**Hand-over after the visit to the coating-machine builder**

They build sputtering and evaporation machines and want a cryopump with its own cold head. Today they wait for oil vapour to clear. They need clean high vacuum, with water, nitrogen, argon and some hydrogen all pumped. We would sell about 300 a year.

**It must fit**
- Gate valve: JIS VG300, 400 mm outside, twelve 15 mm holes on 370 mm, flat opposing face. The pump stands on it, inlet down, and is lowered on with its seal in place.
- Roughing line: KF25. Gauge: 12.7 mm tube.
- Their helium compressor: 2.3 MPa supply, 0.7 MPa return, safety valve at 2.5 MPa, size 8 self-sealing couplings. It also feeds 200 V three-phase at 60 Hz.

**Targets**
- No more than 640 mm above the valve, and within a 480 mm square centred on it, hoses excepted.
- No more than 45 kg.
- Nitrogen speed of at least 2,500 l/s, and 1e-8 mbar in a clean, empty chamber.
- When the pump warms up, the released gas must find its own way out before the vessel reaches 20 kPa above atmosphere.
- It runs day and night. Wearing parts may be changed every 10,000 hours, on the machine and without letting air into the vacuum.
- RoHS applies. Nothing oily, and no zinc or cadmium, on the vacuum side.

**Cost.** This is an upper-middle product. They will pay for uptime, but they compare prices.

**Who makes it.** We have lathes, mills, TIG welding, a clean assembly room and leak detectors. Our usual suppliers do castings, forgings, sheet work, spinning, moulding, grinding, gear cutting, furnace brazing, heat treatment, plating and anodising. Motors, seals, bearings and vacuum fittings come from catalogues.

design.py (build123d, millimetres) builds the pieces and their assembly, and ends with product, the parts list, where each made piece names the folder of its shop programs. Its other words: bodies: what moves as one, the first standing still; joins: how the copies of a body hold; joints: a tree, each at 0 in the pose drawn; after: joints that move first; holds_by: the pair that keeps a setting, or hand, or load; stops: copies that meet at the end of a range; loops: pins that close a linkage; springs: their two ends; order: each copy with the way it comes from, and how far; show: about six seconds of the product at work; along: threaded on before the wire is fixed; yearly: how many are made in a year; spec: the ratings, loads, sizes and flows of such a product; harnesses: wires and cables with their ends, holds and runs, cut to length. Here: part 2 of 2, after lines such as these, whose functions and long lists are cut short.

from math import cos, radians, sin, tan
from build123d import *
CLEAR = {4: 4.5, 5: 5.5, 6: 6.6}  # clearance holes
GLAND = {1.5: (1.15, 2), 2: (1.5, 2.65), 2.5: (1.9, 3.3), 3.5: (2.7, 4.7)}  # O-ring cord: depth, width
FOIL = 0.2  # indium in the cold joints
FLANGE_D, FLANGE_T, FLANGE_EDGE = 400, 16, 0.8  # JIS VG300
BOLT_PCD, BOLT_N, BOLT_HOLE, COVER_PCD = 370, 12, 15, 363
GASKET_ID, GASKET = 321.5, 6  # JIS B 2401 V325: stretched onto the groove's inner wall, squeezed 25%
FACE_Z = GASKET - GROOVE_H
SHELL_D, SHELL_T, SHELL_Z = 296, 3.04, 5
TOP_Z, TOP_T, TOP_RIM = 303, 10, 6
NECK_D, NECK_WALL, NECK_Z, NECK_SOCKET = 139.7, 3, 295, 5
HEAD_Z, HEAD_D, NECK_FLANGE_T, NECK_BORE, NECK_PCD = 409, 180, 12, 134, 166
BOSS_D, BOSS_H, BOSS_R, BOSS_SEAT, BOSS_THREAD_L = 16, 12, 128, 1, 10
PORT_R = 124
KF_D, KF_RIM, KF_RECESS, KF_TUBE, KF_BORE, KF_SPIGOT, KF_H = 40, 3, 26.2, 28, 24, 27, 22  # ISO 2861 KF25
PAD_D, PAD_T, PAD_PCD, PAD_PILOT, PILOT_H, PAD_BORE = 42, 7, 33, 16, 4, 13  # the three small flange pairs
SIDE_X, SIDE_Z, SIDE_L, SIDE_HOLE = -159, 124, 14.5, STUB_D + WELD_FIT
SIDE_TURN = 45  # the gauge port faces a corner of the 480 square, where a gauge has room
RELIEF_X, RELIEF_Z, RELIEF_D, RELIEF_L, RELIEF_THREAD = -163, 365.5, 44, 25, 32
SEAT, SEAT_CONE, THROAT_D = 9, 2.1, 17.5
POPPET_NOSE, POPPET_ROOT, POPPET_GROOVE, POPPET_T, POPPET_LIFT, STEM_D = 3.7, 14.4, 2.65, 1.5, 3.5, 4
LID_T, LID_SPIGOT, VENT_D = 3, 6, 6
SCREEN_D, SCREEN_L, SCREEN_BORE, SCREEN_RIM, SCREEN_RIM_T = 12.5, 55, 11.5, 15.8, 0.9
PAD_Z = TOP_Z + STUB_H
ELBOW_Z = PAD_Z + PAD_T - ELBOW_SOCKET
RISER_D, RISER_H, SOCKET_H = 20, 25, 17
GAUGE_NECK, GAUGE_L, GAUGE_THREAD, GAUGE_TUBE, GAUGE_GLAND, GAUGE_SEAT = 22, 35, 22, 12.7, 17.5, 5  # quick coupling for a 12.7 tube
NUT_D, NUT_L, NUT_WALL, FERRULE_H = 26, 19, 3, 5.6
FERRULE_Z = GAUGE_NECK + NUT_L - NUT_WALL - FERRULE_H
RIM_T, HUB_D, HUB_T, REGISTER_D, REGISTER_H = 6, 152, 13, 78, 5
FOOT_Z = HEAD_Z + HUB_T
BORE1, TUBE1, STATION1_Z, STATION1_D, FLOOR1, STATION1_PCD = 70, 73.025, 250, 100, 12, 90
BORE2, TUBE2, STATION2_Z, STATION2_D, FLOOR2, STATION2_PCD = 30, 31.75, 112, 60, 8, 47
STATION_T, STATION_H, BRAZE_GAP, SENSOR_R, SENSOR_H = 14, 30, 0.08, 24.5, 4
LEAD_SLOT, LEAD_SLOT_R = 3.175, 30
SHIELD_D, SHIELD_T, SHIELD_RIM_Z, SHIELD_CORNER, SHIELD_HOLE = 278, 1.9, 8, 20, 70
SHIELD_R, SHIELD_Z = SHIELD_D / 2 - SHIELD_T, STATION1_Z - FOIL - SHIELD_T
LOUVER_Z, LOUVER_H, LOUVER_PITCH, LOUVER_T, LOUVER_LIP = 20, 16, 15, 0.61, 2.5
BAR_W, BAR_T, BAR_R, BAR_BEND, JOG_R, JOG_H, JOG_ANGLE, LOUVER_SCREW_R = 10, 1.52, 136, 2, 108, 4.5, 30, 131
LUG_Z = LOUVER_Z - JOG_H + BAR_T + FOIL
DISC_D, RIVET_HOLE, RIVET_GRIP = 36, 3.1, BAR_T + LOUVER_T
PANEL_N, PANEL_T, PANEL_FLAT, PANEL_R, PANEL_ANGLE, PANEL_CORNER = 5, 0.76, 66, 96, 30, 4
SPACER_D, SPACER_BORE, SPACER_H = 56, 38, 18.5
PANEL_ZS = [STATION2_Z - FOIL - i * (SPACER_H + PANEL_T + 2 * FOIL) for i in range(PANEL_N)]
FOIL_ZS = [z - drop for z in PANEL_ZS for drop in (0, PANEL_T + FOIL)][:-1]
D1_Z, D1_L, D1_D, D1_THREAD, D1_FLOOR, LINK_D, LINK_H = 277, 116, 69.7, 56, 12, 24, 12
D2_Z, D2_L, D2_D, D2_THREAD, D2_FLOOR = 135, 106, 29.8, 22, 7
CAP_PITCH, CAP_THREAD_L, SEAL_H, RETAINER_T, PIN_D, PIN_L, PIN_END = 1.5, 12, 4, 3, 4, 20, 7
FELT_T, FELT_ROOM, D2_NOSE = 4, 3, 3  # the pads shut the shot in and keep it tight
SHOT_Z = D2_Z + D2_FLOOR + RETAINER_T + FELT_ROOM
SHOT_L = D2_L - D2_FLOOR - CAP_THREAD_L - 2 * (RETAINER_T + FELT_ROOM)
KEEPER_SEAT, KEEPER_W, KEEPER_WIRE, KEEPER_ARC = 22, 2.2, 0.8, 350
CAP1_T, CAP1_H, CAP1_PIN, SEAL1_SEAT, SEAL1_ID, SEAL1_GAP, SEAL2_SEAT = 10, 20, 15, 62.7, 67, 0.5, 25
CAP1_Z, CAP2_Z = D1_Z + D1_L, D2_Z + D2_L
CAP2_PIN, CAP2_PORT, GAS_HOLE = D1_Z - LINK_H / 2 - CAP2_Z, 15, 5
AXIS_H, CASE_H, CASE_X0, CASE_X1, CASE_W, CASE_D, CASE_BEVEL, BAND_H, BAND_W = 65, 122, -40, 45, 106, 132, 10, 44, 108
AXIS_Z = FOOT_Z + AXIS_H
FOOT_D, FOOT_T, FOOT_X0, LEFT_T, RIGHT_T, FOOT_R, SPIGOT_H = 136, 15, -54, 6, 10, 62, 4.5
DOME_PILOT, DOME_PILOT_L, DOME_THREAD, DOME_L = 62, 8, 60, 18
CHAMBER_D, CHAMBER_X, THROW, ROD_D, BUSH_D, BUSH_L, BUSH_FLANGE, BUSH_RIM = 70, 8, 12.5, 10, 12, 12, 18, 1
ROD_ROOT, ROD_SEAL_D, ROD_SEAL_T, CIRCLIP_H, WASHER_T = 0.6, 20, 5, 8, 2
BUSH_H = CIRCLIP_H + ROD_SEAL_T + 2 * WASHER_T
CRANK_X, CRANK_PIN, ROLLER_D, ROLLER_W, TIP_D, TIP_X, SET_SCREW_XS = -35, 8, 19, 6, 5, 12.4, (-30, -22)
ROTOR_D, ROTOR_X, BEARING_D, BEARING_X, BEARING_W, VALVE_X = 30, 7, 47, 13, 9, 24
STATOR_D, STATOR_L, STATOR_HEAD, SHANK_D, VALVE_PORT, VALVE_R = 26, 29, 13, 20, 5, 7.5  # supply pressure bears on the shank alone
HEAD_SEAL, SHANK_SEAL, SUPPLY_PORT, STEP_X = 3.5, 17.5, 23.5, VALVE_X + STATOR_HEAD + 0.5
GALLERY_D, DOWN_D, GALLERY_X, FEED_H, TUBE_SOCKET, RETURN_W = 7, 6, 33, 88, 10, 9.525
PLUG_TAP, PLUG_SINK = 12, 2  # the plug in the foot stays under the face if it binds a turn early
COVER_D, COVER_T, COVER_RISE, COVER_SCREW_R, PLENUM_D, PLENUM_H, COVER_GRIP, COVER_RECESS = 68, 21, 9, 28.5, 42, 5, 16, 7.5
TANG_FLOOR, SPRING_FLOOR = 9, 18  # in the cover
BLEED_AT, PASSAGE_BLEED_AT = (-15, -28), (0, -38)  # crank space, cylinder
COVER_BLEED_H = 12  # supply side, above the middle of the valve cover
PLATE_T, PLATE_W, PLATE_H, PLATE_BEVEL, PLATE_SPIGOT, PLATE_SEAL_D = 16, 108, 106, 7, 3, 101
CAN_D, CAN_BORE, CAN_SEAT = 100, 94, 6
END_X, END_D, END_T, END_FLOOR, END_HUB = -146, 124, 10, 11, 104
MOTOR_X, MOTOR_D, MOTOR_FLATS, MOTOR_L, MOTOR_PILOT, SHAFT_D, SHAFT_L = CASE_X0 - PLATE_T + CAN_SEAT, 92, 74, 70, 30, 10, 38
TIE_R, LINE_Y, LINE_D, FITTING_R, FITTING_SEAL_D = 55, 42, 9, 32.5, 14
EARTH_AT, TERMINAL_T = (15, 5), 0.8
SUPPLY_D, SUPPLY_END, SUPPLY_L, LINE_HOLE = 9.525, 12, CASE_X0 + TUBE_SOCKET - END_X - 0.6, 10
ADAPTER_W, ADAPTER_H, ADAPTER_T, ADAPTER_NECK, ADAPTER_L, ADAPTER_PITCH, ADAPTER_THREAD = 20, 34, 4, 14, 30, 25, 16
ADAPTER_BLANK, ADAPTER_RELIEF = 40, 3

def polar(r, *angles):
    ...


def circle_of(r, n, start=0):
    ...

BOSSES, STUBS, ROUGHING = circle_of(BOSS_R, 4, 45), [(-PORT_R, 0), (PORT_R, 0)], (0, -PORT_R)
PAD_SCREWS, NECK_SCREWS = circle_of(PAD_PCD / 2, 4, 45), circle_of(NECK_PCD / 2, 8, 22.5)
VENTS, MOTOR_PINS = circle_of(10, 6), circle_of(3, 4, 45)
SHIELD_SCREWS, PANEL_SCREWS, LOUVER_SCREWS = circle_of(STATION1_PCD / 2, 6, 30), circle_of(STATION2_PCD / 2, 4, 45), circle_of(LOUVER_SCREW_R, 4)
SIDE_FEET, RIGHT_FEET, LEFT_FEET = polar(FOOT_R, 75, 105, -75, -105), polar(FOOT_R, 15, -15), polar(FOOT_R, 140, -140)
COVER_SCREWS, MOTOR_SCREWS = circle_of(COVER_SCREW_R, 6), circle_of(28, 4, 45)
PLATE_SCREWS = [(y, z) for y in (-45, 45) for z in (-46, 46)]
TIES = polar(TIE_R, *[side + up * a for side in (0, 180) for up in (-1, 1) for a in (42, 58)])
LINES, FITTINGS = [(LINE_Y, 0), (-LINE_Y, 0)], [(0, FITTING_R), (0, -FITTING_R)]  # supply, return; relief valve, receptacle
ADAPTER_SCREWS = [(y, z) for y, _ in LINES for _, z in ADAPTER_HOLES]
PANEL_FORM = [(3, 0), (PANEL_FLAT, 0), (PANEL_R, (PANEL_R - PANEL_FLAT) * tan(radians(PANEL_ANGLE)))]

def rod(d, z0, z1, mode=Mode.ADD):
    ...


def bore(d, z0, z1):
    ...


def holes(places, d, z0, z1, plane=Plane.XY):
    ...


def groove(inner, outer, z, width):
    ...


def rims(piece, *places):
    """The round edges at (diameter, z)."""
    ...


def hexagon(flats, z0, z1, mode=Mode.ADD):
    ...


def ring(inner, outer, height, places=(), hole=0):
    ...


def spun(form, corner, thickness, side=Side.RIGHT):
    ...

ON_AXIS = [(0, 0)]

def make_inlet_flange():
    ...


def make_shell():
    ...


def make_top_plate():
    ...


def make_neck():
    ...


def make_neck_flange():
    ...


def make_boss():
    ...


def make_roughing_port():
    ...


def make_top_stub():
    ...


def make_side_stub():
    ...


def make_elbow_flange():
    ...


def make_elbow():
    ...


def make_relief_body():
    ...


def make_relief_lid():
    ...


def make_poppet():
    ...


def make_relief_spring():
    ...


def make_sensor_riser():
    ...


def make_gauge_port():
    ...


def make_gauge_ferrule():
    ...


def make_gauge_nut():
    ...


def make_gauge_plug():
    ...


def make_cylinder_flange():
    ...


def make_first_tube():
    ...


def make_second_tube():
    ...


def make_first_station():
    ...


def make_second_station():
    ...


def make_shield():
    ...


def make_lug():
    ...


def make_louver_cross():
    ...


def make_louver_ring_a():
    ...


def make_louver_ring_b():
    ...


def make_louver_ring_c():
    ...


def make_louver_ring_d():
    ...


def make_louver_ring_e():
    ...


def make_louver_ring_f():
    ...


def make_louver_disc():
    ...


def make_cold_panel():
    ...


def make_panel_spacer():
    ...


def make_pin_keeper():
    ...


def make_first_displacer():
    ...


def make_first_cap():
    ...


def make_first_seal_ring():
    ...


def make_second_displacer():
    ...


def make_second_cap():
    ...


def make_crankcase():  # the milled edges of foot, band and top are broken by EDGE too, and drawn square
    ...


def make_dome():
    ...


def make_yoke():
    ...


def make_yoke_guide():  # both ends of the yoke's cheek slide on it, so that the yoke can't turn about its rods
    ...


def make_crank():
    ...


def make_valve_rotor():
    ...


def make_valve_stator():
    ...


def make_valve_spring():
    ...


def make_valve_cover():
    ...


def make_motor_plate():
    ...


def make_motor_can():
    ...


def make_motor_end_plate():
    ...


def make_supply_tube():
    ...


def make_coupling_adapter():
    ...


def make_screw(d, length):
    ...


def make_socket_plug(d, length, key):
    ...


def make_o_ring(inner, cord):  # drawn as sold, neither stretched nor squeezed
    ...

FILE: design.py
def make_lip_seal(inner, outer, height):
    """For a gland between two diameters; its sprung lips are drawn free."""
    a, b, lip = inner / 2, outer / 2, (outer - inner) / 10
    with BuildPart() as seal:
        with BuildSketch(Plane.XZ):
            Polygon((a + 0.1, 0), (b - 0.1, 0), (b + 0.3 * lip, height), (b - 0.7 * lip, height), (b - 1.2 * lip, 1.5),
                    (a + 1.2 * lip, 1.5), (a + 0.7 * lip, height), (a - 0.3 * lip, height), align=None)
        revolve(axis=Axis.Z)
    return seal.part


def make_circlip(inner, outer, thickness):
    with BuildPart() as clip:
        add(ring(inner, outer, thickness))
        Box(outer / 6, outer, 3 * thickness, align=(Align.CENTER, Align.MAX, Align.CENTER), mode=Mode.SUBTRACT)
    return clip.part


def make_guide_bush():
    with BuildPart() as bush:
        rod(BUSH_D, BUSH_RIM - BUSH_L, BUSH_RIM)
        chamfer(rims(bush, (BUSH_D, BUSH_RIM - BUSH_L)), 0.6, 0.6 * tan(radians(20)), reference=bush.faces().filter_by(GeomType.CYLINDER)[0])
        rod(BUSH_FLANGE, 0, BUSH_RIM)
        bore(ROD_D, -BUSH_L, BUSH_L)
        fillet(rims(bush, (ROD_D, BUSH_RIM)), 0.9 * BUSH_RIM)
        with Locations((0, -BUSH_FLANGE / 2)):  # the strip's joint
            Box(0.2, BUSH_FLANGE, 3 * BUSH_L, mode=Mode.SUBTRACT)
    return bush.part


def make_relief_screen():  # stands clear of the top plate and keeps charcoal off the seat
    with BuildPart() as screen:
        rod(SCREEN_RIM, 0, SCREEN_RIM_T)
        rod(SCREEN_D, -SCREEN_L, 0)
        bore(SCREEN_BORE, 0.5 - SCREEN_L, SCREEN_RIM_T)
        with Locations((0, 0, -SCREEN_L / 2)), PolarLocations(SCREEN_D / 2, 10):
            Box(2, 1.5, SCREEN_L - 4, mode=Mode.SUBTRACT)
    return screen.part


def make_rivet():  # its second head is closed after fitting
    with BuildPart() as rivet:
        rod(3, -RIVET_GRIP, 0)
        rod(5.2, 0, 1.8)
        rod(5.2, -RIVET_GRIP - 1.8, -RIVET_GRIP)
        fillet(rims(rivet, (5.2, 1.8), (5.2, -RIVET_GRIP - 1.8)), 1.7)
    return rivet.part


def make_charcoal():
    return spun([(STATION2_D / 2 + 3, 0), *PANEL_FORM[1:]], PANEL_CORNER, 2, Side.LEFT)


def make_dust_cap():
    with BuildPart() as cap:
        rod(KF_D + 2.4, -5.5, 1.6)
        fillet(rims(cap, (KF_D + 2.4, 1.6)), 1)
        bore(KF_D - 4, 0.9, 1.6)  # leaves a raised rim
        bore(KF_D, -KF_RIM - 0.2, 0)
        bore(KF_D - 1, -5.5, 0)
    return cap.part


def make_motor():
    with BuildPart() as motor:
        rod(MOTOR_D, -MOTOR_L, 0)
        Box(MOTOR_FLATS, 2 * MOTOR_D, 2 * MOTOR_L, mode=Mode.INTERSECT)  # supply tube and return gas pass its flats
        rod(MOTOR_PILOT - 0.05, 0, 2)
        bore(SHAFT_D + 0.05, -20, 2)
        holes(MOTOR_SCREWS, 4, -10, 0)
    return motor.part


def make_motor_shaft():
    with BuildPart() as shaft:
        rod(SHAFT_D, -20, SHAFT_L)
        chamfer(rims(shaft, (SHAFT_D, SHAFT_L)), 0.8)
        with Locations((-SHAFT_D / 2, 0, SHAFT_L)):
            Box(2, SHAFT_D, 25, align=(Align.CENTER, Align.CENTER, Align.MAX), mode=Mode.SUBTRACT)
    return shaft.part


def make_helium_coupling():
    with BuildPart() as coupling:
        hexagon(19, 0, 7)
        rod(23, 7, 20)
        hexagon(26, 20, 26)
        rod(25.4, 26, 48)  # 1-20 UNEF, size 8 self-sealing half
        chamfer(rims(coupling, (25.4, 48)), 1)
        bore(ADAPTER_THREAD, 0, 18)
        bore(ADAPTER_THREAD + 0.1, 0, ADAPTER_RELIEF)
        bore(GALLERY_D, 0, 48)
        bore(18, 40, 48)
    return coupling.part


def make_helium_relief_valve():
    with BuildPart() as valve:
        rod(10, -END_FLOOR, 0)
        rod(15, 0, 1.5)
        rod(13, 0, 19)
        hexagon(15, 4, 16)
        chamfer(rims(valve, (13, 19)), 1.5)
        bore(5, 14, 19)
    return valve.part


def make_motor_receptacle():
    with BuildPart() as socket:
        rod(10, -END_FLOOR, 0)
        hexagon(15, 0, 4)
        rod(12, 0, 14)
        bore(9.5, 6, 14)
        with Locations(*MOTOR_PINS):
            rod(1, 6, 12)
    return socket.part


def make_sensor_feedthrough():
    with BuildPart() as socket:
        rod(PAD_BORE - 0.1, -2, 0)
        rod(RISER_D + 1, 0, SOCKET_H)
        chamfer(rims(socket, (RISER_D + 1, SOCKET_H), (RISER_D + 1, 0)), 1)
        groove(RISER_D + 0.2, RISER_D + 2, SOCKET_H - 4, 1)
        bore(16, 6, SOCKET_H)
        with Locations(*circle_of(3.5, 4, 45)):
            rod(1.5, 6, 14)
    return socket.part


def make_bleed_valve():
    with BuildPart() as valve:
        rod(6, -9, 10)
        rod(10, 0, 7)
        rod(10, 10, 16)
        chamfer(rims(valve, (10, 16)), 1)
        hexagon(4, 12, 16, Mode.SUBTRACT)
    return valve.part


# Places
def right(x, y=0, z=0):
    """On the motor axis, z of the piece toward +x."""
    return Plane((x, y, AXIS_Z + z), x_dir=(0, 1, 0), z_dir=(1, 0, 0)).location


def left(x, y=0, z=0):
    return right(x, y, z) * Rot(Y=180)


def under(x, y, z):
    return Pos(x, y, z) * Rot(X=180)


SIDE, RELIEF = Rot(Z=SIDE_TURN) * left(SIDE_X, 0, SIDE_Z - AXIS_Z), left(RELIEF_X, 0, RELIEF_Z - AXIS_Z)
PADS = [Pos(*at, PAD_Z) for at in STUBS] + [SIDE]
DOME_Z, BAR_END_Z, STACK_Z = FOOT_Z + CASE_H, LOUVER_Z - JOG_H, PANEL_ZS[-1] - PANEL_T
LINK_ZS = CAP1_Z + CAP1_PIN, CAP2_Z + CAP2_PIN
RING_AT, SENSOR_Z = Pos(Z=LOUVER_Z - LOUVER_H), STATION2_Z + STATION_T
BLEEDS = [(CASE_X1, *BLEED_AT), (CASE_X1, *PASSAGE_BLEED_AT), (CASE_X1 + COVER_T, 0, COVER_RISE + COVER_BLEED_H)]

if __name__ == "__main__":
    assembly = Compound(children=[
        Pos(Z=FACE_Z) * make_inlet_flange(),  # Inlet flange-1
        Pos(Z=GASKET / 2) * make_o_ring(GASKET_ID, GASKET),  # Inlet gasket-1
        Pos(Z=SHELL_Z) * Rot(Z=SIDE_TURN) * make_shell(),  # Shell-1
        Pos(Z=TOP_Z) * make_top_plate(),  # Top plate-1
        Pos(Z=NECK_Z) * make_neck(),  # Neck-1
        Pos(Z=HEAD_Z) * make_neck_flange(),  # Neck flange-1
        *[Pos(*at, TOP_Z - BOSS_SEAT) * make_boss() for at in BOSSES],  # Boss
        Pos(*ROUGHING, TOP_Z) * make_roughing_port(),  # Roughing port-1
        Pos(*ROUGHING, TOP_Z + KF_H) * make_dust_cap(),  # Dust cap-1
        *[place * make_top_stub() for place in PADS[:2]],  # Top stub
        SIDE * make_side_stub(),  # Side stub-1
        *[place * Pos(Z=-GLAND[2.5][0] / 2) * make_o_ring(16, 2.5) for place in PADS],  # Port O-ring
        *[place * Pos(*at, PAD_T) * make_screw(4, 12) for place in PADS for at in PAD_SCREWS],  # Port screw
        PADS[0] * Pos(Z=-PILOT_H - 1) * make_relief_screen(),  # Relief screen-1
        PADS[0] * make_elbow_flange(),  # Elbow flange-1
        Pos(-PORT_R, 0, ELBOW_Z) * make_elbow(),  # Elbow-1
        RELIEF * make_relief_body(),  # Relief body-1
        RELIEF * Pos(Z=SEAT) * make_poppet(),  # Poppet-1
        RELIEF * Pos(Z=SEAT - 2.5 / 2) * make_o_ring(14, 2.5),  # Poppet O-ring-1
        RELIEF * Pos(Z=SEAT + POPPET_T) * make_relief_spring(),  # Relief spring-1
        RELIEF * Pos(Z=RELIEF_L) * make_relief_lid(),  # Relief lid-1
        PADS[1] * make_sensor_riser(),  # Sensor riser-1
        PADS[1] * Pos(Z=RISER_H) * make_sensor_feedthrough(),  # Sensor feedthrough-1
        SIDE * make_gauge_port(),  # Gauge port-1
        SIDE * Pos(Z=FERRULE_Z - 0.75) * make_o_ring(12.42, 1.78),  # Gauge O-ring-1
        SIDE * Pos(Z=FERRULE_Z) * make_gauge_ferrule(),  # Gauge ferrule-1
        SIDE * Pos(Z=GAUGE_NECK) * make_gauge_nut(),  # Gauge nut-1
        SIDE * Pos(Z=GAUGE_NECK + NUT_L) * make_gauge_plug(),  # Gauge plug-1

        Pos(Z=HEAD_Z - GLAND[3.5][0] / 2) * make_o_ring(134, 3.5),  # Neck O-ring-1
        Pos(Z=HEAD_Z) * make_cylinder_flange(),  # Cylinder flange-1
        *[Pos(*at, HEAD_Z + RIM_T) * make_screw(5, 16) for at in NECK_SCREWS],  # Neck screw
        Pos(Z=STATION1_Z + FLOOR1) * make_first_tube(),  # First tube-1
        Pos(Z=STATION1_Z) * make_first_station(),  # First station-1
        Pos(Z=STATION2_Z + FLOOR2) * make_second_tube(),  # Second tube-1
        Pos(Z=STATION2_Z) * make_second_station(),  # Second station-1
        Pos(SENSOR_R, 0, SENSOR_Z) * ring(3.2, 8, SENSOR_H),  # Diode sensor-1
        Pos(SENSOR_R, 0, SENSOR_Z + SENSOR_H) * make_screw(3, 10),  # Sensor screw-1
        Pos(Z=STATION1_Z - FOIL) * ring(SHIELD_HOLE, STATION1_D, FOIL, SHIELD_SCREWS, CLEAR[4]),  # Shield foil-1
        under(0, 0, SHIELD_Z) * make_shield(),  # Shield-1
        *[under(*at, SHIELD_Z) * ring(4.2, 8, 0.4) for at in SHIELD_SCREWS],  # Shield washer
        *[under(*at, SHIELD_Z - 0.4) * make_screw(4, 12) for at in SHIELD_SCREWS],  # Shield screw
        *[Pos(Z=LUG_Z) * place * make_lug() for place in PolarLocations(LOUVER_SCREW_R, 4)],  # Lug
        *[Pos(Z=z) * ring(SPACER_BORE, SPACER_D, FOIL, PANEL_SCREWS, CLEAR[5]) for z in FOIL_ZS],  # Panel foil
        *[Pos(Z=z) * make_cold_panel() for z in PANEL_ZS],  # Cold panel
        *[Pos(Z=z) * make_charcoal() for z in PANEL_ZS],  # Charcoal
        *[Pos(Z=z + FOIL) * make_panel_spacer() for z in PANEL_ZS[1:]],  # Panel spacer
        *[under(*at, STACK_Z) * ring(5.2, 10, 0.5) for at in PANEL_SCREWS],  # Panel washer
        *[under(*at, STACK_Z - 0.5) * make_screw(5, 90) for at in PANEL_SCREWS],  # Panel screw
        Pos(Z=LOUVER_Z) * make_louver_cross(),  # Louver cross-1
        RING_AT * make_louver_ring_a(),  # Louver ring A-1
        RING_AT * make_louver_ring_b(),  # Louver ring B-1
        RING_AT * make_louver_ring_c(),  # Louver ring C-1
        RING_AT * make_louver_ring_d(),  # Louver ring D-1
        RING_AT * make_louver_ring_e(),  # Louver ring E-1
        RING_AT * make_louver_ring_f(),  # Louver ring F-1
        Pos(Z=LOUVER_Z - LOUVER_T) * make_louver_disc(),  # Louver disc-1
        Pos(Z=LOUVER_Z + BAR_T) * make_rivet(),  # Louver rivet-1
        *[Pos(*at, LUG_Z - FOIL) * ring(CLEAR[4], BAR_W, FOIL) for at in LOUVER_SCREWS],  # Louver foil
        *[under(*at, BAR_END_Z) * ring(4.3, 9, 0.8) for at in LOUVER_SCREWS],  # Louver washer
        *[under(*at, BAR_END_Z - 0.8) * make_circlip(4.1, 7.6, 0.9) for at in LOUVER_SCREWS],  # Louver lock washer
        *[under(*at, BAR_END_Z - 1.7) * make_screw(4, 16) for at in LOUVER_SCREWS],  # Louver screw

        Pos(Z=D1_Z) * make_first_displacer(),  # First displacer-1
        Pos(Z=CAP1_Z) * make_first_cap(),  # First cap-1
        Pos(Z=CAP1_Z) * make_first_seal_ring(),  # First seal ring-1
        Pos(Z=CAP1_Z + SEAL_H / 2) * make_o_ring(61, 2.5),  # Seal energiser-1
        *[Pos(Z=z) * ring(0, 54.3, RETAINER_T) for z in (D1_Z + D1_FLOOR, CAP1_Z - CAP_THREAD_L - RETAINER_T)],  # First retainer
        Pos(Z=D1_Z + D1_FLOOR + RETAINER_T) * ring(0, 54.4, D1_L - D1_FLOOR - CAP_THREAD_L - 2 * RETAINER_T),  # First regenerator-1
        Pos(Z=D2_Z) * make_second_displacer(),  # Second displacer-1
        Pos(Z=CAP2_Z) * make_second_cap(),  # Second cap-1
        Pos(Z=CAP2_Z) * make_lip_seal(SEAL2_SEAT, BORE2, SEAL_H - 0.1),  # Second seal-1
        *[Pos(Z=z) * ring(0, 20.3, RETAINER_T) for z in (D2_Z + D2_FLOOR, CAP2_Z - CAP_THREAD_L - RETAINER_T)],  # Second retainer
        *[Pos(Z=z - (FELT_T - FELT_ROOM) / 2) * ring(0, 21, FELT_T) for z in (SHOT_Z - FELT_ROOM, SHOT_Z + SHOT_L)],  # Felt pad
        Pos(Z=SHOT_Z) * ring(0, 20.4, SHOT_L),  # Second regenerator-1
        *[right(-PIN_L / 2, 0, z - AXIS_Z) * ring(0, PIN_D, PIN_L) for z in LINK_ZS],  # Link pin
        *[Pos(Z=z) * Rot(Z=90 - KEEPER_ARC / 2) * make_pin_keeper() for z in LINK_ZS],  # Pin keeper

        Pos(Z=FOOT_Z) * make_crankcase(),  # Crankcase-1
        Pos(Z=FOOT_Z - GLAND[2.5][0] / 2) * make_o_ring(79, 2.5),  # Foot O-ring-1
        *[Pos(*at, FOOT_Z + FOOT_T) * make_screw(5, 20) for at in SIDE_FEET],  # Long foot screw
        *[Pos(*at, FOOT_Z + RIGHT_T) * make_screw(5, 16) for at in RIGHT_FEET],  # Foot screw
        *[Pos(*at, FOOT_Z + LEFT_T) * make_screw(5, 12) for at in LEFT_FEET],  # Short foot screw
        Pos(0, -CASE_W / 2, AXIS_Z) * Rot(X=90) * make_socket_plug(12, 10, 6),  # Side plug-1
        *[place * make_socket_plug(8, 8, 4) for place in (under(GALLERY_X, LINE_Y, FOOT_Z + PLUG_SINK), Pos(GALLERY_X, CASE_W / 2, FOOT_Z + FEED_H) * Rot(X=-90))],  # Gallery plug
        Pos(Z=DOME_Z) * make_dome(),  # Dome-1
        Pos(Z=DOME_Z - DOME_PILOT_L / 2) * make_o_ring(58.5, 2),  # Dome O-ring-1
        *[under(0, 0, z) * make_guide_bush() for z in (FOOT_Z + BUSH_H + BUSH_RIM, DOME_Z - DOME_L)],  # Guide bush
        *[Pos(Z=FOOT_Z + h) * ring(10.5, ROD_SEAL_D, WASHER_T) for h in (BUSH_H - WASHER_T, CIRCLIP_H)],  # Gland washer
        under(0, 0, FOOT_Z + BUSH_H - WASHER_T) * make_lip_seal(ROD_D, ROD_SEAL_D, ROD_SEAL_T - 0.3),  # Rod seal-1
        Pos(Z=FOOT_Z + CIRCLIP_H - 1) * make_circlip(16.5, ROD_SEAL_D + 1, 1),  # Seal circlip-1
        Pos(Z=AXIS_Z) * make_yoke(),  # Yoke-1
        right(CHAMBER_X) * make_yoke_guide(),  # Yoke guide-1
        right(0) * make_crank(),  # Crank-1
        *[Pos(x, -SHAFT_D / 2 - 7, AXIS_Z) * Rot(X=90) * make_socket_plug(5, 8, 2.5) for x in SET_SCREW_XS],  # Set screw
        right(-ROLLER_W / 2, THROW) * ring(CRANK_PIN, 11.5, ROLLER_W),  # Drive bearing inner-1
        right(-ROLLER_W / 2, THROW) * ring(11.6, ROLLER_D, ROLLER_W),  # Drive bearing outer-1
        right(ROLLER_W / 2, THROW) * make_circlip(CRANK_PIN - 0.4, 10.6, 0.8),  # Crank circlip-1
        right(0) * make_valve_rotor(),  # Valve rotor-1
        right(BEARING_X) * ring(ROTOR_D, 35.2, BEARING_W),  # Valve bearing inner-1
        right(BEARING_X) * ring(35.3, BEARING_D, BEARING_W),  # Valve bearing outer-1
        right(BEARING_X - 1.75) * make_circlip(41, BEARING_D + 2.5, 1.75),  # Bearing circlip-1
        right(VALVE_X) * make_valve_stator(),  # Valve stator-1
        right(VALVE_X + HEAD_SEAL) * make_o_ring(23, 1.5),  # Stator O-ring-1
        right(VALVE_X + SHANK_SEAL) * make_o_ring(17, 1.5),  # Shank O-ring-1
        right(VALVE_X + STATOR_L) * make_valve_spring(),  # Valve spring-1
        right(CASE_X1, 0, COVER_RISE) * make_valve_cover(),  # Valve cover-1
        right(CASE_X1 + GLAND[2][0] / 2, 0, COVER_RISE) * make_o_ring(46, 2),  # Cover O-ring-1
        *[right(CASE_X1 + COVER_GRIP, y, z + COVER_RISE) * make_screw(4, 25) for y, z in COVER_SCREWS],  # Cover screw
        *[right(*at) * make_bleed_valve() for at in BLEEDS],  # Bleed valve

        right(CASE_X0) * make_motor_plate(),  # Motor plate-1
        right(CASE_X0 - GLAND[2][0] / 2) * make_o_ring(97, 2),  # Plate O-ring-1
        *[left(CASE_X0 - PLATE_T, *at) * make_screw(6, 30) for at in PLATE_SCREWS],  # Plate screw
        right(MOTOR_X) * make_motor(),  # Motor-1
        right(MOTOR_X) * make_motor_shaft(),  # Motor shaft-1
        *[right(CASE_X0 + PLATE_SPIGOT, *at) * make_screw(4, 20) for at in MOTOR_SCREWS],  # Motor screw
        right(END_X + END_FLOOR) * make_motor_can(),  # Motor can-1
        *[right(x) * make_o_ring(96.5, 2) for x in (MOTOR_X - CAN_SEAT / 2, END_X + END_FLOOR + CAN_SEAT / 2)],  # Can O-ring
        right(END_X) * make_motor_end_plate(),  # Motor end plate-1
        *[left(END_X, *at) * make_screw(5, 100) for at in TIES],  # Tie bolt
        right(END_X, LINE_Y) * make_supply_tube(),  # Supply tube-1
        *[right(END_X + x, LINE_Y) * make_o_ring(6.5, 1.5) for x in (TUBE_SOCKET / 2, SUPPLY_L - TUBE_SOCKET / 2)],  # Tube O-ring
        *[left(END_X, *at) * make_coupling_adapter() for at in LINES],  # Coupling adapter
        *[left(END_X - GLAND[2][0] / 2, *at) * make_o_ring(11, 2) for at in LINES],  # Adapter O-ring
        *[left(END_X - ADAPTER_T, *at) * make_screw(4, 10) for at in ADAPTER_SCREWS],  # Adapter screw
        *[left(END_X - ADAPTER_NECK, *at) * make_helium_coupling() for at in LINES],  # Helium coupling
        *[left(END_X - ADAPTER_NECK - ADAPTER_RELIEF / 2, *at) * make_o_ring(13.5, 1.5) for at in LINES],  # Coupling O-ring
        *[left(END_X + GLAND[1.5][0] / 2, *at) * make_o_ring(10.5, 1.5) for at in FITTINGS],  # Fitting O-ring
        right(END_X + END_FLOOR + TERMINAL_T, *EARTH_AT) * make_circlip(4.1, 7.6, 0.9),  # Earth lock washer-1
        right(END_X + END_FLOOR + TERMINAL_T + 0.9, *EARTH_AT) * make_screw(4, 8),  # Earth screw-1
        left(END_X, *FITTINGS[0]) * make_helium_relief_valve(),  # Helium relief valve-1
        left(END_X, *FITTINGS[1]) * make_motor_receptacle(),  # Motor receptacle-1
    ])

STAINLESS, SPRING_STEEL, COPPER, ALUMINIUM = "stainless steel 304", "stainless spring steel 301", "copper OFHC", "aluminium 6061-T6"
UP, DOWN, LEFT, RIGHT, FRONT, BACK = [0, 0, 1], [0, 0, -1], [-1, 0, 0], [1, 0, 0], [0, -1, 0], [0, 1, 0]
CORNER = [*polar(1, 180 + SIDE_TURN)[0], 0]  # the way that the gauge port faces
WARM_SPACE = [GALLERY_X - 5, 0, FOOT_Z - REGISTER_H - 0.5]  # above the first displacer
RINGS = [f"Louver ring {letter}" for letter in "ABCDEF"]


def made(material, finish, *names, **more):
    return {name: {"folder": name.lower().replace(" ", "_"), "material": material, "finish": finish, **more} for name in names}


def bought(what, material=STAINLESS, finish="stainless", **more):
    return {"bought": what, "material": material, "finish": finish, **more}


def thread(male, d, pitch, z0, z1, places=ON_AXIS):
    return [{"male": male, "d": d, "pitch": pitch, "from": [*at, z0], "to": [*at, z1]} for at in places]


def copies(name, last, first=1):
    return [f"{name}-{i}" for i in range(first, last + 1)]


def put(what, way=None, travel=40):
    return {"put": [what] if isinstance(what, str) else what, **({"from": way, "travel": travel} if way else {})}


def spring_on(what):
    return {"put": [what], "in_place": "opened"}


def group(name, *steps):
    return {"group": name, "steps": list(steps)}


product = {
    "name": "Inline cryopump with cold head",
    "yearly": 300,
    "pieces": {
        **made(STAINLESS, "polished stainless", "Inlet flange", "Shell", "Top plate", "Neck", "Neck flange", "Boss", "Roughing port", "Top stub", "Side stub"),
        **made(STAINLESS, "stainless", "Elbow flange", "Elbow", "Poppet", "Sensor riser", "Gauge ferrule", "Cylinder flange", "First tube", "Second tube", "Supply tube"),
        **made(STAINLESS, "stainless", "Relief body", threads=thread(False, RELIEF_THREAD, 1, RELIEF_L, RELIEF_L - LID_SPIGOT - 2)),
        **made(ALUMINIUM, "aluminium", "Relief lid", threads=thread(True, RELIEF_THREAD, 1, -LID_SPIGOT, -2)),
        **made(STAINLESS, "stainless", "Gauge port", threads=thread(True, GAUGE_THREAD, 1, GAUGE_L, GAUGE_NECK)),
        **made("brass C360", "nickel", "Gauge nut", threads=thread(False, GAUGE_THREAD, 1, 0, NUT_L - NUT_WALL - 3)),
        **made(STAINLESS, "stainless", "Coupling adapter", threads=thread(True, ADAPTER_THREAD, CAP_PITCH, ADAPTER_L, ADAPTER_NECK + ADAPTER_RELIEF)),
        **made("PEEK", "#b9b39a plastic", "Gauge plug"),
        **made("polyimide", "#7a4a1c plastic", "Valve stator"),  # a bearing grade filled with MoS2
        **made(SPRING_STEEL, "stainless", "Relief spring", "Valve spring"),
        **made(SPRING_STEEL, "stainless", "Pin keeper", flexible=True),
        **made(COPPER, "copper", "First station", "Second station", "Panel spacer"),
        **made(COPPER, "nickel", "Shield", inside="black"),
        **made(COPPER, "nickel", "Lug", "Louver cross", "Louver disc", "Cold panel", *RINGS),
        **made("phenolic laminate", "#8a5a2b plastic", "First displacer", threads=thread(False, D1_THREAD, CAP_PITCH, D1_L, D1_L - CAP_THREAD_L - 3)),
        **made("phenolic laminate", "#8a5a2b plastic", "Second displacer", threads=thread(False, D2_THREAD, CAP_PITCH, D2_L, D2_L - CAP_THREAD_L - 3)),
        **made(ALUMINIUM, "aluminium", "First cap", threads=thread(True, D1_THREAD, CAP_PITCH, -CAP_THREAD_L, -3)),
        **made(STAINLESS, "stainless", "Second cap", threads=thread(True, D2_THREAD, CAP_PITCH, -CAP_THREAD_L, -3)),
        **made("PTFE", "dark grey plastic", "First seal ring", flexible=True),  # a dry-gas grade filled with 20% polyimide
        **made("acetal (POM)", "white plastic", "Yoke guide"),
        **made(ALUMINIUM, "aluminium", "Crankcase", threads=thread(False, DOME_THREAD, CAP_PITCH, CASE_H - DOME_PILOT_L - 0.5, CASE_H - DOME_L - 2.5)),
        **made(ALUMINIUM, "aluminium", "Dome", threads=thread(True, DOME_THREAD, CAP_PITCH, -DOME_L, -DOME_PILOT_L - 3)),
        **made(ALUMINIUM, "aluminium", "Valve cover", "Motor plate", "Motor end plate"),
        **made(ALUMINIUM, "dark grey anodised aluminium", "Motor can"),
        **made("aluminium 7075-T6", "dark grey anodised aluminium", "Valve rotor"),
        **made("stainless steel 440C", "ground steel", "Yoke"),
        **made("stainless steel 17-4PH", "stainless", "Crank"),
        **{name: bought(f"ISO4762 {size}") for name, size in {
            "Port screw": "M4x12", "Neck screw": "M5x16", "Sensor screw": "M3x10", "Shield screw": "M4x12", "Panel screw": "M5x90", "Louver screw": "M4x16",
            "Long foot screw": "M5x20", "Foot screw": "M5x16", "Short foot screw": "M5x12", "Cover screw": "M4x25",
            "Motor screw": "M4x20", "Tie bolt": "M5x100", "Earth screw": "M4x8"}.items()},
        "Plate screw": bought("ISO4762 M6x30 10.9", "bolt steel 23MnB4", "zinc steel"),  # 11 kN of preload each, against 5 kN at 25 bar
        "Adapter screw": bought("ISO4762 M4x10 10.9", "bolt steel 23MnB4", "zinc steel"),
        **{name: bought(f"ORING {size}", "rubber FKM", "black rubber") for name, size in {
            "Port O-ring": "16x2.5", "Poppet O-ring": "14x2.5", "Gauge O-ring": "12.42x1.78", "Neck O-ring": "134x3.5", "Seal energiser": "61x2.5", "Shank O-ring": "17x1.5",
            "Foot O-ring": "79x2.5", "Dome O-ring": "58.5x2", "Stator O-ring": "23x1.5", "Cover O-ring": "46x2", "Plate O-ring": "97x2",
            "Can O-ring": "96.5x2", "Tube O-ring": "6.5x1.5", "Adapter O-ring": "11x2", "Coupling O-ring": "13.5x1.5", "Fitting O-ring": "10.5x1.5"}.items()},
        **{name: bought("indium foil 0.2, die-cut washer", "indium", "tin") for name in ("Shield foil", "Panel foil", "Louver foil")},
        "Inlet gasket": bought(f"ORING {GASKET_ID}x{GASKET}", "rubber FKM", "black rubber"),
        "Relief screen": bought("stainless wire mesh thimble strainer 12.5 x 55, rim 15.8, 60 mesh", grams=3),
        "Dust cap": bought("KF25 dust cap", "LDPE", "white plastic", grams=3, flexible=True),
        "Shield washer": bought("stainless conical washer 8 x 4.2 x 0.4", SPRING_STEEL),  # conical and lock washers are drawn pressed flat
        "Panel washer": bought("stainless conical washer 10 x 5.2 x 0.5", SPRING_STEEL),
        "Louver washer": bought("ISO7089 M4"),
        **{f"{name} lock washer": bought("spring lock washer M4, DIN 127 B, 4.1 x 7.6 x 0.9") for name in ("Louver", "Earth")},
        "Louver rivet": bought(f"RIVET 3x{RIVET_GRIP:g}", "copper", "nickel"),
        "Charcoal": bought("activated coconut charcoal granules, 2 mm", "charcoal", "black", grams=28),
        "Diode sensor": bought("silicon diode temperature sensor in a copper bobbin 8 x 4, with two solder tabs", "copper", "gold", grams=1.4),
        "Sensor feedthrough": bought("hermetic weld-in receptacle, 4 pins, 50 V, with leads", grams=25),
        "First retainer": bought("sintered bronze filter disc 54.3 x 3", "sintered bronze", "bronze", grams=38),
        "Second retainer": bought("sintered bronze filter disc 20.3 x 3", "sintered bronze", "bronze", grams=5),
        "First regenerator": bought("bronze gauze discs 54.4, 200 mesh, stack of 850", "phosphor bronze", "bronze", grams=600),
        "Second regenerator": bought("bismuth regenerator shot 0.3 mm", "bismuth", "dark grey", grams=150),
        "Felt pad": bought("wool felt disc 21 x 4", "felt", "white felt", grams=0.4),
        "Second seal": bought("spring-energised filled PTFE piston seal 25 x 30 x 3.9", "PTFE", "dark grey plastic", grams=2, flexible=True),
        "Rod seal": bought("spring-energised filled PTFE rod seal 10 x 20 x 4.7", "PTFE", "dark grey plastic", grams=2, flexible=True),
        "Link pin": bought("ISO2338 4x20"),
        "Gland washer": bought("ISO7089 M10"),
        "Set screw": bought("ISO4026 M5x8"),
        "Side plug": bought("taper screw plug DIN906 M12x1.5, stainless, hexagon socket 6", grams=7, threads=thread(True, 12, 1.5, 0, -10)),  # the plugs taper and are set in sealant
        "Gallery plug": bought("taper screw plug DIN906 M8x1, stainless, hexagon socket 4", grams=2.5, threads=thread(True, 8, 1, 0, -8)),
        "Guide bush": bought("flanged composite bush 10 x 12 x 12, flange 18", "mild steel strip with sintered bronze and PTFE lining", "tin-plated steel", grams=4),
        "Seal circlip": bought("bore circlip DIN 472 20 x 1, groove 21 x 1.1", "spring steel", "blackened steel", flexible=True),
        "Bearing circlip": bought("bore circlip DIN 472 47 x 1.75, groove 49.5 x 1.85", "spring steel", "blackened steel", flexible=True),
        "Crank circlip": bought("shaft circlip DIN 471 8 x 0.8, groove 7.6 x 0.9", "spring steel", "blackened steel", flexible=True),
        **{f"Drive bearing {part}": bought("BEARING 698", "bearing steel", "ground steel") for part in ("inner", "outer")},
        **{f"Valve bearing {part}": bought("deep groove ball bearing 6906, 30 x 47 x 9, C 7.3 kN, C0 4.5 kN", "bearing steel", "ground steel", grams=24) for part in ("inner", "outer")},
        "Motor": bought(MOTOR := "synchronous motor 200 V 3-phase 75 W, 72 rpm, 4 N m, 92 x 74 x 70, with leads", "steel", "black paint", grams=2400, threads=thread(False, 4, 0.7, 0, -10, MOTOR_SCREWS)),
        "Motor shaft": bought(MOTOR, "steel", "ground steel", grams=35),
        "Motor receptacle": bought("hermetic receptacle M10x1, 4 pins, 250 V 4 A, 40 bar", grams=14, threads=thread(True, 10, 1, 0, -END_FLOOR)),
        "Helium coupling": bought("self-sealing helium coupling, male half, size 8, M16x1.5 O-ring port, 40 bar", grams=130, threads=thread(False, ADAPTER_THREAD, CAP_PITCH, ADAPTER_RELIEF, 18)),
        "Helium relief valve": bought("safety valve M10x1, set to 25 bar", "brass", "brass", grams=28, threads=thread(True, 10, 1, 0, -END_FLOOR)),
        "Bleed valve": bought("bleed screw valve M6 with seal, 40 bar", grams=10, threads=thread(True, 6, 1, 0, -9)),
    },
    "bodies": {
        "frame": ["Inlet flange-1"],
        "crank": ["Motor shaft-1", "Crank-1", *copies("Set screw", 2), "Drive bearing inner-1", "Crank circlip-1"],
        "rotor": ["Valve rotor-1", "Valve bearing inner-1"],
        "roller": ["Drive bearing outer-1"],
        "displacers": ["Yoke-1", "First cap-1", "First displacer-1", "First seal ring-1", "Seal energiser-1", "First regenerator-1", "Second cap-1", "Second displacer-1",
                       "Second seal-1", "Second regenerator-1", *copies("First retainer", 2), *copies("Second retainer", 2), *copies("Felt pad", 2),
                       *copies("Link pin", 2), *copies("Pin keeper", 2)],
        "poppet": ["Poppet-1", "Poppet O-ring-1"],
    },
    "joins": [
        # TIG welds: from the vacuum side where the torch reaches; bosses, elbow and feedthrough from outside
        *[["Shell-1", other, "weld"] for other in ("Inlet flange-1", "Top plate-1", "Side stub-1")],
        *[["Top plate-1", other, "weld"] for other in ("Neck-1", "Roughing port-1", *copies("Top stub", 2), *copies("Boss", 4))],
        ["Neck-1", "Neck flange-1", "weld"], ["Elbow-1", "Elbow flange-1", "weld"],
        ["Elbow-1", "Relief body-1", "weld"], ["Sensor feedthrough-1", "Sensor riser-1", "weld"],
        # vacuum brazed
        ["First tube-1", "Cylinder flange-1", "braze"], ["First tube-1", "First station-1", "braze"],
        ["Second tube-1", "First station-1", "braze"], ["Second tube-1", "Second station-1", "braze"],
        *[[lug, "Shield-1", "braze"] for lug in copies("Lug", 4)],
        *[[f"{name}-1", "Louver cross-1", "braze"] for name in RINGS],
        *[[*pair, "glue"] for pair in zip(copies("Charcoal", PANEL_N), copies("Cold panel", PANEL_N))],  # low-temperature epoxy
        ["Dust cap-1", "Roughing port-1", "snap"], ["Pin keeper-1", "First cap-1", "snap"], ["Pin keeper-2", "First displacer-1", "snap"],
        ["Inlet gasket-1", "Inlet flange-1", "press"],
        ["Gauge plug-1", "Gauge O-ring-1", "press"],  # gripped while the nut is tight
        ["Poppet O-ring-1", "Poppet-1", "press"],
        ["Guide bush-1", "Crankcase-1", "press"], ["Guide bush-2", "Dome-1", "press"], ["Yoke guide-1", "Crankcase-1", "press"],
        ["Seal energiser-1", "First cap-1", "press"], ["Link pin-1", "First cap-1", "press"], ["Link pin-2", "First displacer-1", "press"],
        ["Drive bearing inner-1", "Crank-1", "press"], ["Valve bearing inner-1", "Valve rotor-1", "press"],
        # link pins and bearings are light push fits, kept on by their rings and the valve spring
        # set screws, motor screws, helium couplings and displacer caps also take thread locker
    ],

    "joints": [
        {"name": "crank", "type": "hinge", "on": "frame", "moves": "crank", "at": [MOTOR_X, 0, AXIS_Z], "axis": RIGHT},
        {"name": "valve", "type": "hinge", "on": "frame", "moves": "rotor", "at": [BEARING_X + BEARING_W / 2, 0, AXIS_Z], "axis": RIGHT},
        {"name": "roller", "type": "hinge", "on": "crank", "moves": "roller", "at": [0, THROW, AXIS_Z], "axis": RIGHT},
        {"name": "stroke", "type": "slide", "on": "frame", "moves": "displacers", "at": [0, 0, AXIS_Z], "axis": UP, "range": [-THROW, THROW]},
        # the poppet is drawn on its metal stop; spring and atmosphere alone seat it on its O-ring 0.4 higher
        {"name": "relief", "type": "slide", "on": "frame", "moves": "poppet", "at": [RELIEF_X - RELIEF_L, 0, RELIEF_Z], "axis": LEFT, "range": [0, POPPET_LIFT], "holds_by": "load"},
    ],
    "loops": [{"between": ["displacers", "roller"], "type": "slot", "at": [0, THROW, AXIS_Z], "axis": RIGHT, "along": BACK},  # it rolls in the slot
              {"between": ["rotor", "crank"], "type": "slot", "at": [(CHAMBER_X + TIP_X) / 2, THROW, AXIS_Z], "axis": RIGHT, "along": BACK}],
    "stops": [{"joint": "relief", "at": 0, "between": ["Poppet-1", "Relief body-1"]}, {"joint": "relief", "at": POPPET_LIFT, "between": ["Poppet-1", "Relief lid-1"]}],
    "springs": [{"copy": "Relief spring-1", "from": ["poppet", [RELIEF_X - SEAT - POPPET_T, 0, RELIEF_Z]], "to": ["frame", [RELIEF_X - RELIEF_L + LID_SPIGOT, 0, RELIEF_Z]]},
                {"copy": "Valve spring-1", "from": ["frame", [VALVE_X + STATOR_L, 0, AXIS_Z]], "to": ["frame", [CASE_X1 + SPRING_FLOOR, 0, AXIS_Z]]}],
    "harnesses": [
        {"name": "Motor leads", "after": "@can",  # switch and overload protection are in the compressor
         "ends": {"motor": {"on": "Motor-1", "by": "lead", "at": [MOTOR_X - MOTOR_L, 0, AXIS_Z + 22], "out": LEFT, "row": BACK, "pitch": 1.6},
                  "socket": {"on": "Motor receptacle-1", "by": "solder", "at": [END_X + END_FLOOR, 0, AXIS_Z - FITTING_R], "out": RIGHT,  # each joint is sleeved
                             "pins": {str(pin): [END_X + END_FLOOR, y, AXIS_Z - FITTING_R + z] for pin, (y, z) in zip((4, 1, 2, 3), MOTOR_PINS)}},
                  "earth": {"on": "Earth screw-1", "by": "ring M4", "at": [END_X + END_FLOOR, EARTH_AT[0], AXIS_Z + EARTH_AT[1]], "out": DOWN, "row": RIGHT}},
         "holds": {"back": {"by": "glue", "on": "Motor-1", "at": [MOTOR_X - MOTOR_L - 2.5, -27, AXIS_Z + 5], "along": DOWN}},
         "runs": [["motor", 40, "back"], {"via": ["back", 75, "socket"], "cover": "sleeve"}, ["back", 80, "earth"]],
         "wires": [[net, f"socket.{pin}", f"motor.{pin}", f"AWG22 PTFE 600 V {colour}", amps]
                   for pin, (net, colour, amps) in enumerate([("U", "red", 0.3), ("V", "white", 0.3), ("W", "black", 0.3)], 1)]
         + [["PE", end, "earth.1", "AWG22 PTFE 600 V green-yellow"] for end in ("socket.4", "motor.4")]},  # the ring's barrel takes both
        {"name": "Diode leads", "after": "@feedthrough",  # laid by hand through the inlet, before the shield goes in
         "ends": {"diode": {"on": "Diode sensor-1", "by": "solder", "at": [SENSOR_R, 4, SENSOR_Z + SENSOR_H / 2], "out": BACK, "row": RIGHT, "pitch": 1.5},
                  "socket": {"on": "Sensor feedthrough-1", "by": "lead", "at": [PORT_R, 0, PAD_Z + RISER_H - 2], "out": DOWN, "row": BACK, "pitch": 1.5}},
         "holds": {"second": {"by": "glue", "on": "Second station-1", "at": [0, BORE2 / 2 + 4.7, SENSOR_Z + 8], "along": UP},
                   "cold": {"by": "tape", "on": "Second tube-1", "at": [0, TUBE2 / 2 + 0.7, SENSOR_Z + 45], "along": UP},
                   "warm": {"by": "tape", "on": "Second tube-1", "at": [TUBE2 / 2 + 0.7, 0, SHIELD_Z - 25], "along": UP},
                   "first": {"by": "glue", "on": "First station-1", "at": [STATION1_PCD / 2 - 3, 0, STATION1_Z + LEAD_SLOT - 0.8], "along": RIGHT},
                   "top": {"by": "tape", "on": "Top plate-1", "at": [PORT_R - 25, 0, TOP_Z - TOP_T - 0.7], "along": RIGHT}},
         "runs": [{"via": ["diode", 35, "second", 40, "cold", 70, "warm", 45, "first", 80, "top", 85, "socket"], "cover": "twisted"}],
         "wires": [["Diode+", "diode.1", "socket.1", "AWG32 phosphor bronze PTFE red", 1e-5], ["Diode-", "diode.2", "socket.2", "AWG32 phosphor bronze PTFE black", 1e-5]]},
    ],
    "spec": {
        "size": [411, FLANGE_D, 572], "grams": 39400, "volts": 200, "watts": 75, "rpm": 72, "mbar": 1e-9, "bake_c": 70,
        "vacuum": [f"{name}-1" for name in ("Shell", "Inlet flange", "Top plate", "Neck", "Neck flange", "Cylinder flange", "Roughing port", "Gauge port", "Sensor riser", "Elbow")],
        "mates": [["Inlet flange-1", f"PCD {BOLT_PCD}"], ["Roughing port-1", "KF25 flange"], ["Gauge port-1", f"quick coupling {GAUGE_TUBE}"], ["Boss-1", "M8"],
                  ["Inlet flange-1", "JIS VG300 flange"], *[[copy, "self-sealing helium coupling size 8"] for copy in copies("Helium coupling", 2)]],
        "work": [{"drive": "crank", "by": "motor", "out": "stroke", "travel": 2 * THROW, "newtons": 180, "rated": 4000},  # gas 110 N, seals 70 N
                 {"drive": "crank", "by": "motor", "out": "valve", "travel": 360, "newtons": 1500, "rated": 4000}],  # under half of that on the downstroke
        "loads": [{"in": f"{name}-1", "bar": 25} for name in ("First tube", "Second tube", "Crankcase", "Valve cover", "Motor can", "Supply tube")],
        "flows": [
            {"of": "helium", "bar": 23, "in": [END_X - ADAPTER_L, LINE_Y, AXIS_Z], "out": WARM_SPACE, "open": {"crank": 320}, "shut": {"crank": 140}, "bore": 4},
            {"of": "helium", "bar": 23, "in": WARM_SPACE, "out": [END_X - ADAPTER_L, -LINE_Y, AXIS_Z], "open": {"crank": 140}, "shut": {"crank": 320}, "bore": 4},
            {"of": "nitrogen", "bar": 0.2, "in": [-PORT_R, 0, TOP_Z], "out": [RELIEF_X - RELIEF_L, VENTS[0][0], RELIEF_Z], "open": {"relief": POPPET_LIFT}, "shut": {"relief": 0}},
        ],
    },
    "order": [
        put("Inlet flange-1"), put("Shell-1", UP), put("Side stub-1", CORNER),
        group("top", put("Top plate-1"), put(["Roughing port-1", *copies("Top stub", 2), *copies("Boss", 4)], UP), put("Neck-1", UP), put("Neck flange-1", UP)),
        put("@top", UP), put("Neck O-ring-1", UP),
        group("cold finger",
              group("cylinder", put("Second station-1"), put("Second tube-1", UP), put("First station-1", UP), put("First tube-1", UP), put("Cylinder flange-1", UP)),
              put("@cylinder"), put("Diode sensor-1", RIGHT), put("Sensor screw-1", UP, 15)),
        put("@cold finger", UP, 320), put(copies("Neck screw", 8), UP),
        put(copies("Port O-ring", 2), UP), put("Port O-ring-3", CORNER),
        group("feedthrough", put("Sensor riser-1"), put("Sensor feedthrough-1", UP)), put("@feedthrough", UP),
        group("shield", put("Shield-1"), put(copies("Lug", 4), DOWN)),
        put("Shield foil-1", DOWN, 270), put("@shield", DOWN, 270), put(copies("Shield washer", 6), DOWN, 270), put(copies("Shield screw", 6), DOWN, 270),
        group("panels", put(f"Cold panel-{PANEL_N}"), put(f"Charcoal-{PANEL_N}", UP), put(copies("Panel washer", 4), DOWN), put(copies("Panel screw", 4), DOWN, 100),  # stacked on its screws
              *[put(name, UP, 100) for i in range(PANEL_N - 1, 0, -1)
                for name in (f"Panel foil-{2 * i + 1}", f"Panel spacer-{i}", f"Panel foil-{2 * i}", f"Cold panel-{i}", f"Charcoal-{i}")], put("Panel foil-1", UP)),
        put("@panels", DOWN, 150),
        group("louver", put("Louver cross-1"), put("Louver disc-1", DOWN), put("Louver rivet-1", DOWN), *[put(f"{name}-1", DOWN) for name in RINGS]),
        put(copies("Louver foil", 4), DOWN), put("@louver", DOWN),
        *[put(copies(name, 4), DOWN) for name in ("Louver washer", "Louver lock washer", "Louver screw")],
        group("relief valve", put("Elbow flange-1"), put("Elbow-1", UP), put("Relief body-1", LEFT),
              group("poppet", put("Poppet-1"), put("Poppet O-ring-1", RIGHT)), put("@poppet", LEFT), put("Relief spring-1", LEFT), put("Relief lid-1", LEFT)),
        put("Relief screen-1", UP, 70), put("@relief valve", UP), put(copies("Port screw", 8), UP, 60),
        put("Gauge port-1", CORNER), put(copies("Port screw", 12, 9), CORNER, 50),
        *[put(f"Gauge {name}-1", CORNER) for name in ("O-ring", "ferrule", "nut", "plug")],
        group("drive", put("Crankcase-1"), *[put(name, DOWN) for name in ("Guide bush-1", "Gland washer-1", "Rod seal-1", "Gland washer-2", "Seal circlip-1")],
              put("Gallery plug-1", DOWN), put("Gallery plug-2", BACK),
              group("stator", put("Valve stator-1"), put("Stator O-ring-1", LEFT), put("Shank O-ring-1", RIGHT)), put("@stator", LEFT, 110),
              group("rotor", put("Valve rotor-1"), put(["Valve bearing inner-1", "Valve bearing outer-1"], LEFT)),
              put("@rotor", LEFT, 90), put("Bearing circlip-1", LEFT, 80), put("Yoke guide-1", LEFT, 80), put("Yoke-1", UP, 150),
              group("dome", put("Dome-1"), put("Guide bush-2", DOWN), put("Dome O-ring-1", DOWN)), put("@dome", UP),
              group("displacers", put("First displacer-1"), *[put(name, UP, 120) for name in ("First retainer-1", "First regenerator-1", "First retainer-2")],
                    group("first cap", put("First cap-1"), put("Seal energiser-1", DOWN), put("First seal ring-1", DOWN)), put("@first cap", UP),
                    group("second stage", put("Second displacer-1"),
                          *[put(name, UP, 110) for name in ("Second retainer-1", "Felt pad-1", "Second regenerator-1", "Felt pad-2", "Second retainer-2", "Second seal-1", "Second cap-1")]),
                    put("@second stage", DOWN), put("Link pin-2", LEFT, 50), spring_on("Pin keeper-2")),
              put("@displacers", DOWN), put("Link pin-1", LEFT, 80), spring_on("Pin keeper-1")),
        put("Foot O-ring-1", UP), put("@drive", UP, 310),
        put([*copies("Long foot screw", 4), *copies("Foot screw", 2), *copies("Short foot screw", 2)], UP, 160),
        group("motor", put("Motor plate-1"), put(["Motor-1", "Motor shaft-1"], LEFT), put(copies("Motor screw", 4), RIGHT), put("Plate O-ring-1", RIGHT),
              group("crank", put("Crank-1"), put(["Drive bearing inner-1", "Drive bearing outer-1"], RIGHT), put("Crank circlip-1", RIGHT)),
              put("@crank", RIGHT), put(copies("Set screw", 2), FRONT, 60)),
        put("@motor", LEFT, 70), put(copies("Plate screw", 4), LEFT, 80),  # the rotor still turns freely, and the side port is open to see by
        group("valve cover", put("Valve cover-1"), put("Valve spring-1", LEFT), put("Cover O-ring-1", LEFT)),
        put("@valve cover", RIGHT), put(copies("Cover screw", 6), RIGHT), put(copies("Bleed valve", 3), RIGHT), put("Side plug-1", FRONT),
        group("supply tube", put("Supply tube-1"), put("Tube O-ring-1", LEFT), put("Tube O-ring-2", RIGHT)), put("@supply tube", LEFT, 90),
        group("can", put("Motor can-1"), put("Can O-ring-1", RIGHT), put("Can O-ring-2", LEFT)), put("@can", LEFT, 110),
        group("end plate", put("Motor end plate-1"), put(copies("Fitting O-ring", 2), LEFT), put(["Motor receptacle-1", "Helium relief valve-1"], LEFT),
              put("Earth lock washer-1", RIGHT), put("Earth screw-1", RIGHT)),  # the ring terminal goes on under them
        put("@end plate", LEFT),
        put(copies("Tie bolt", 8), LEFT, 130), put(copies("Adapter O-ring", 2), LEFT), put(copies("Coupling adapter", 2), LEFT),
        put(copies("Adapter screw", 4), LEFT), put(copies("Coupling O-ring", 2), LEFT), put(copies("Helium coupling", 2), LEFT),
        put("Inlet gasket-1", DOWN), put("Dust cap-1", UP),
    ],
    "show": [{"move": {"crank": 1800}, "seconds": 4.2, "steady": True}, {"move": {"relief": POPPET_LIFT}, "seconds": 1}, {"move": {"relief": 0}, "seconds": 0.8}],
}
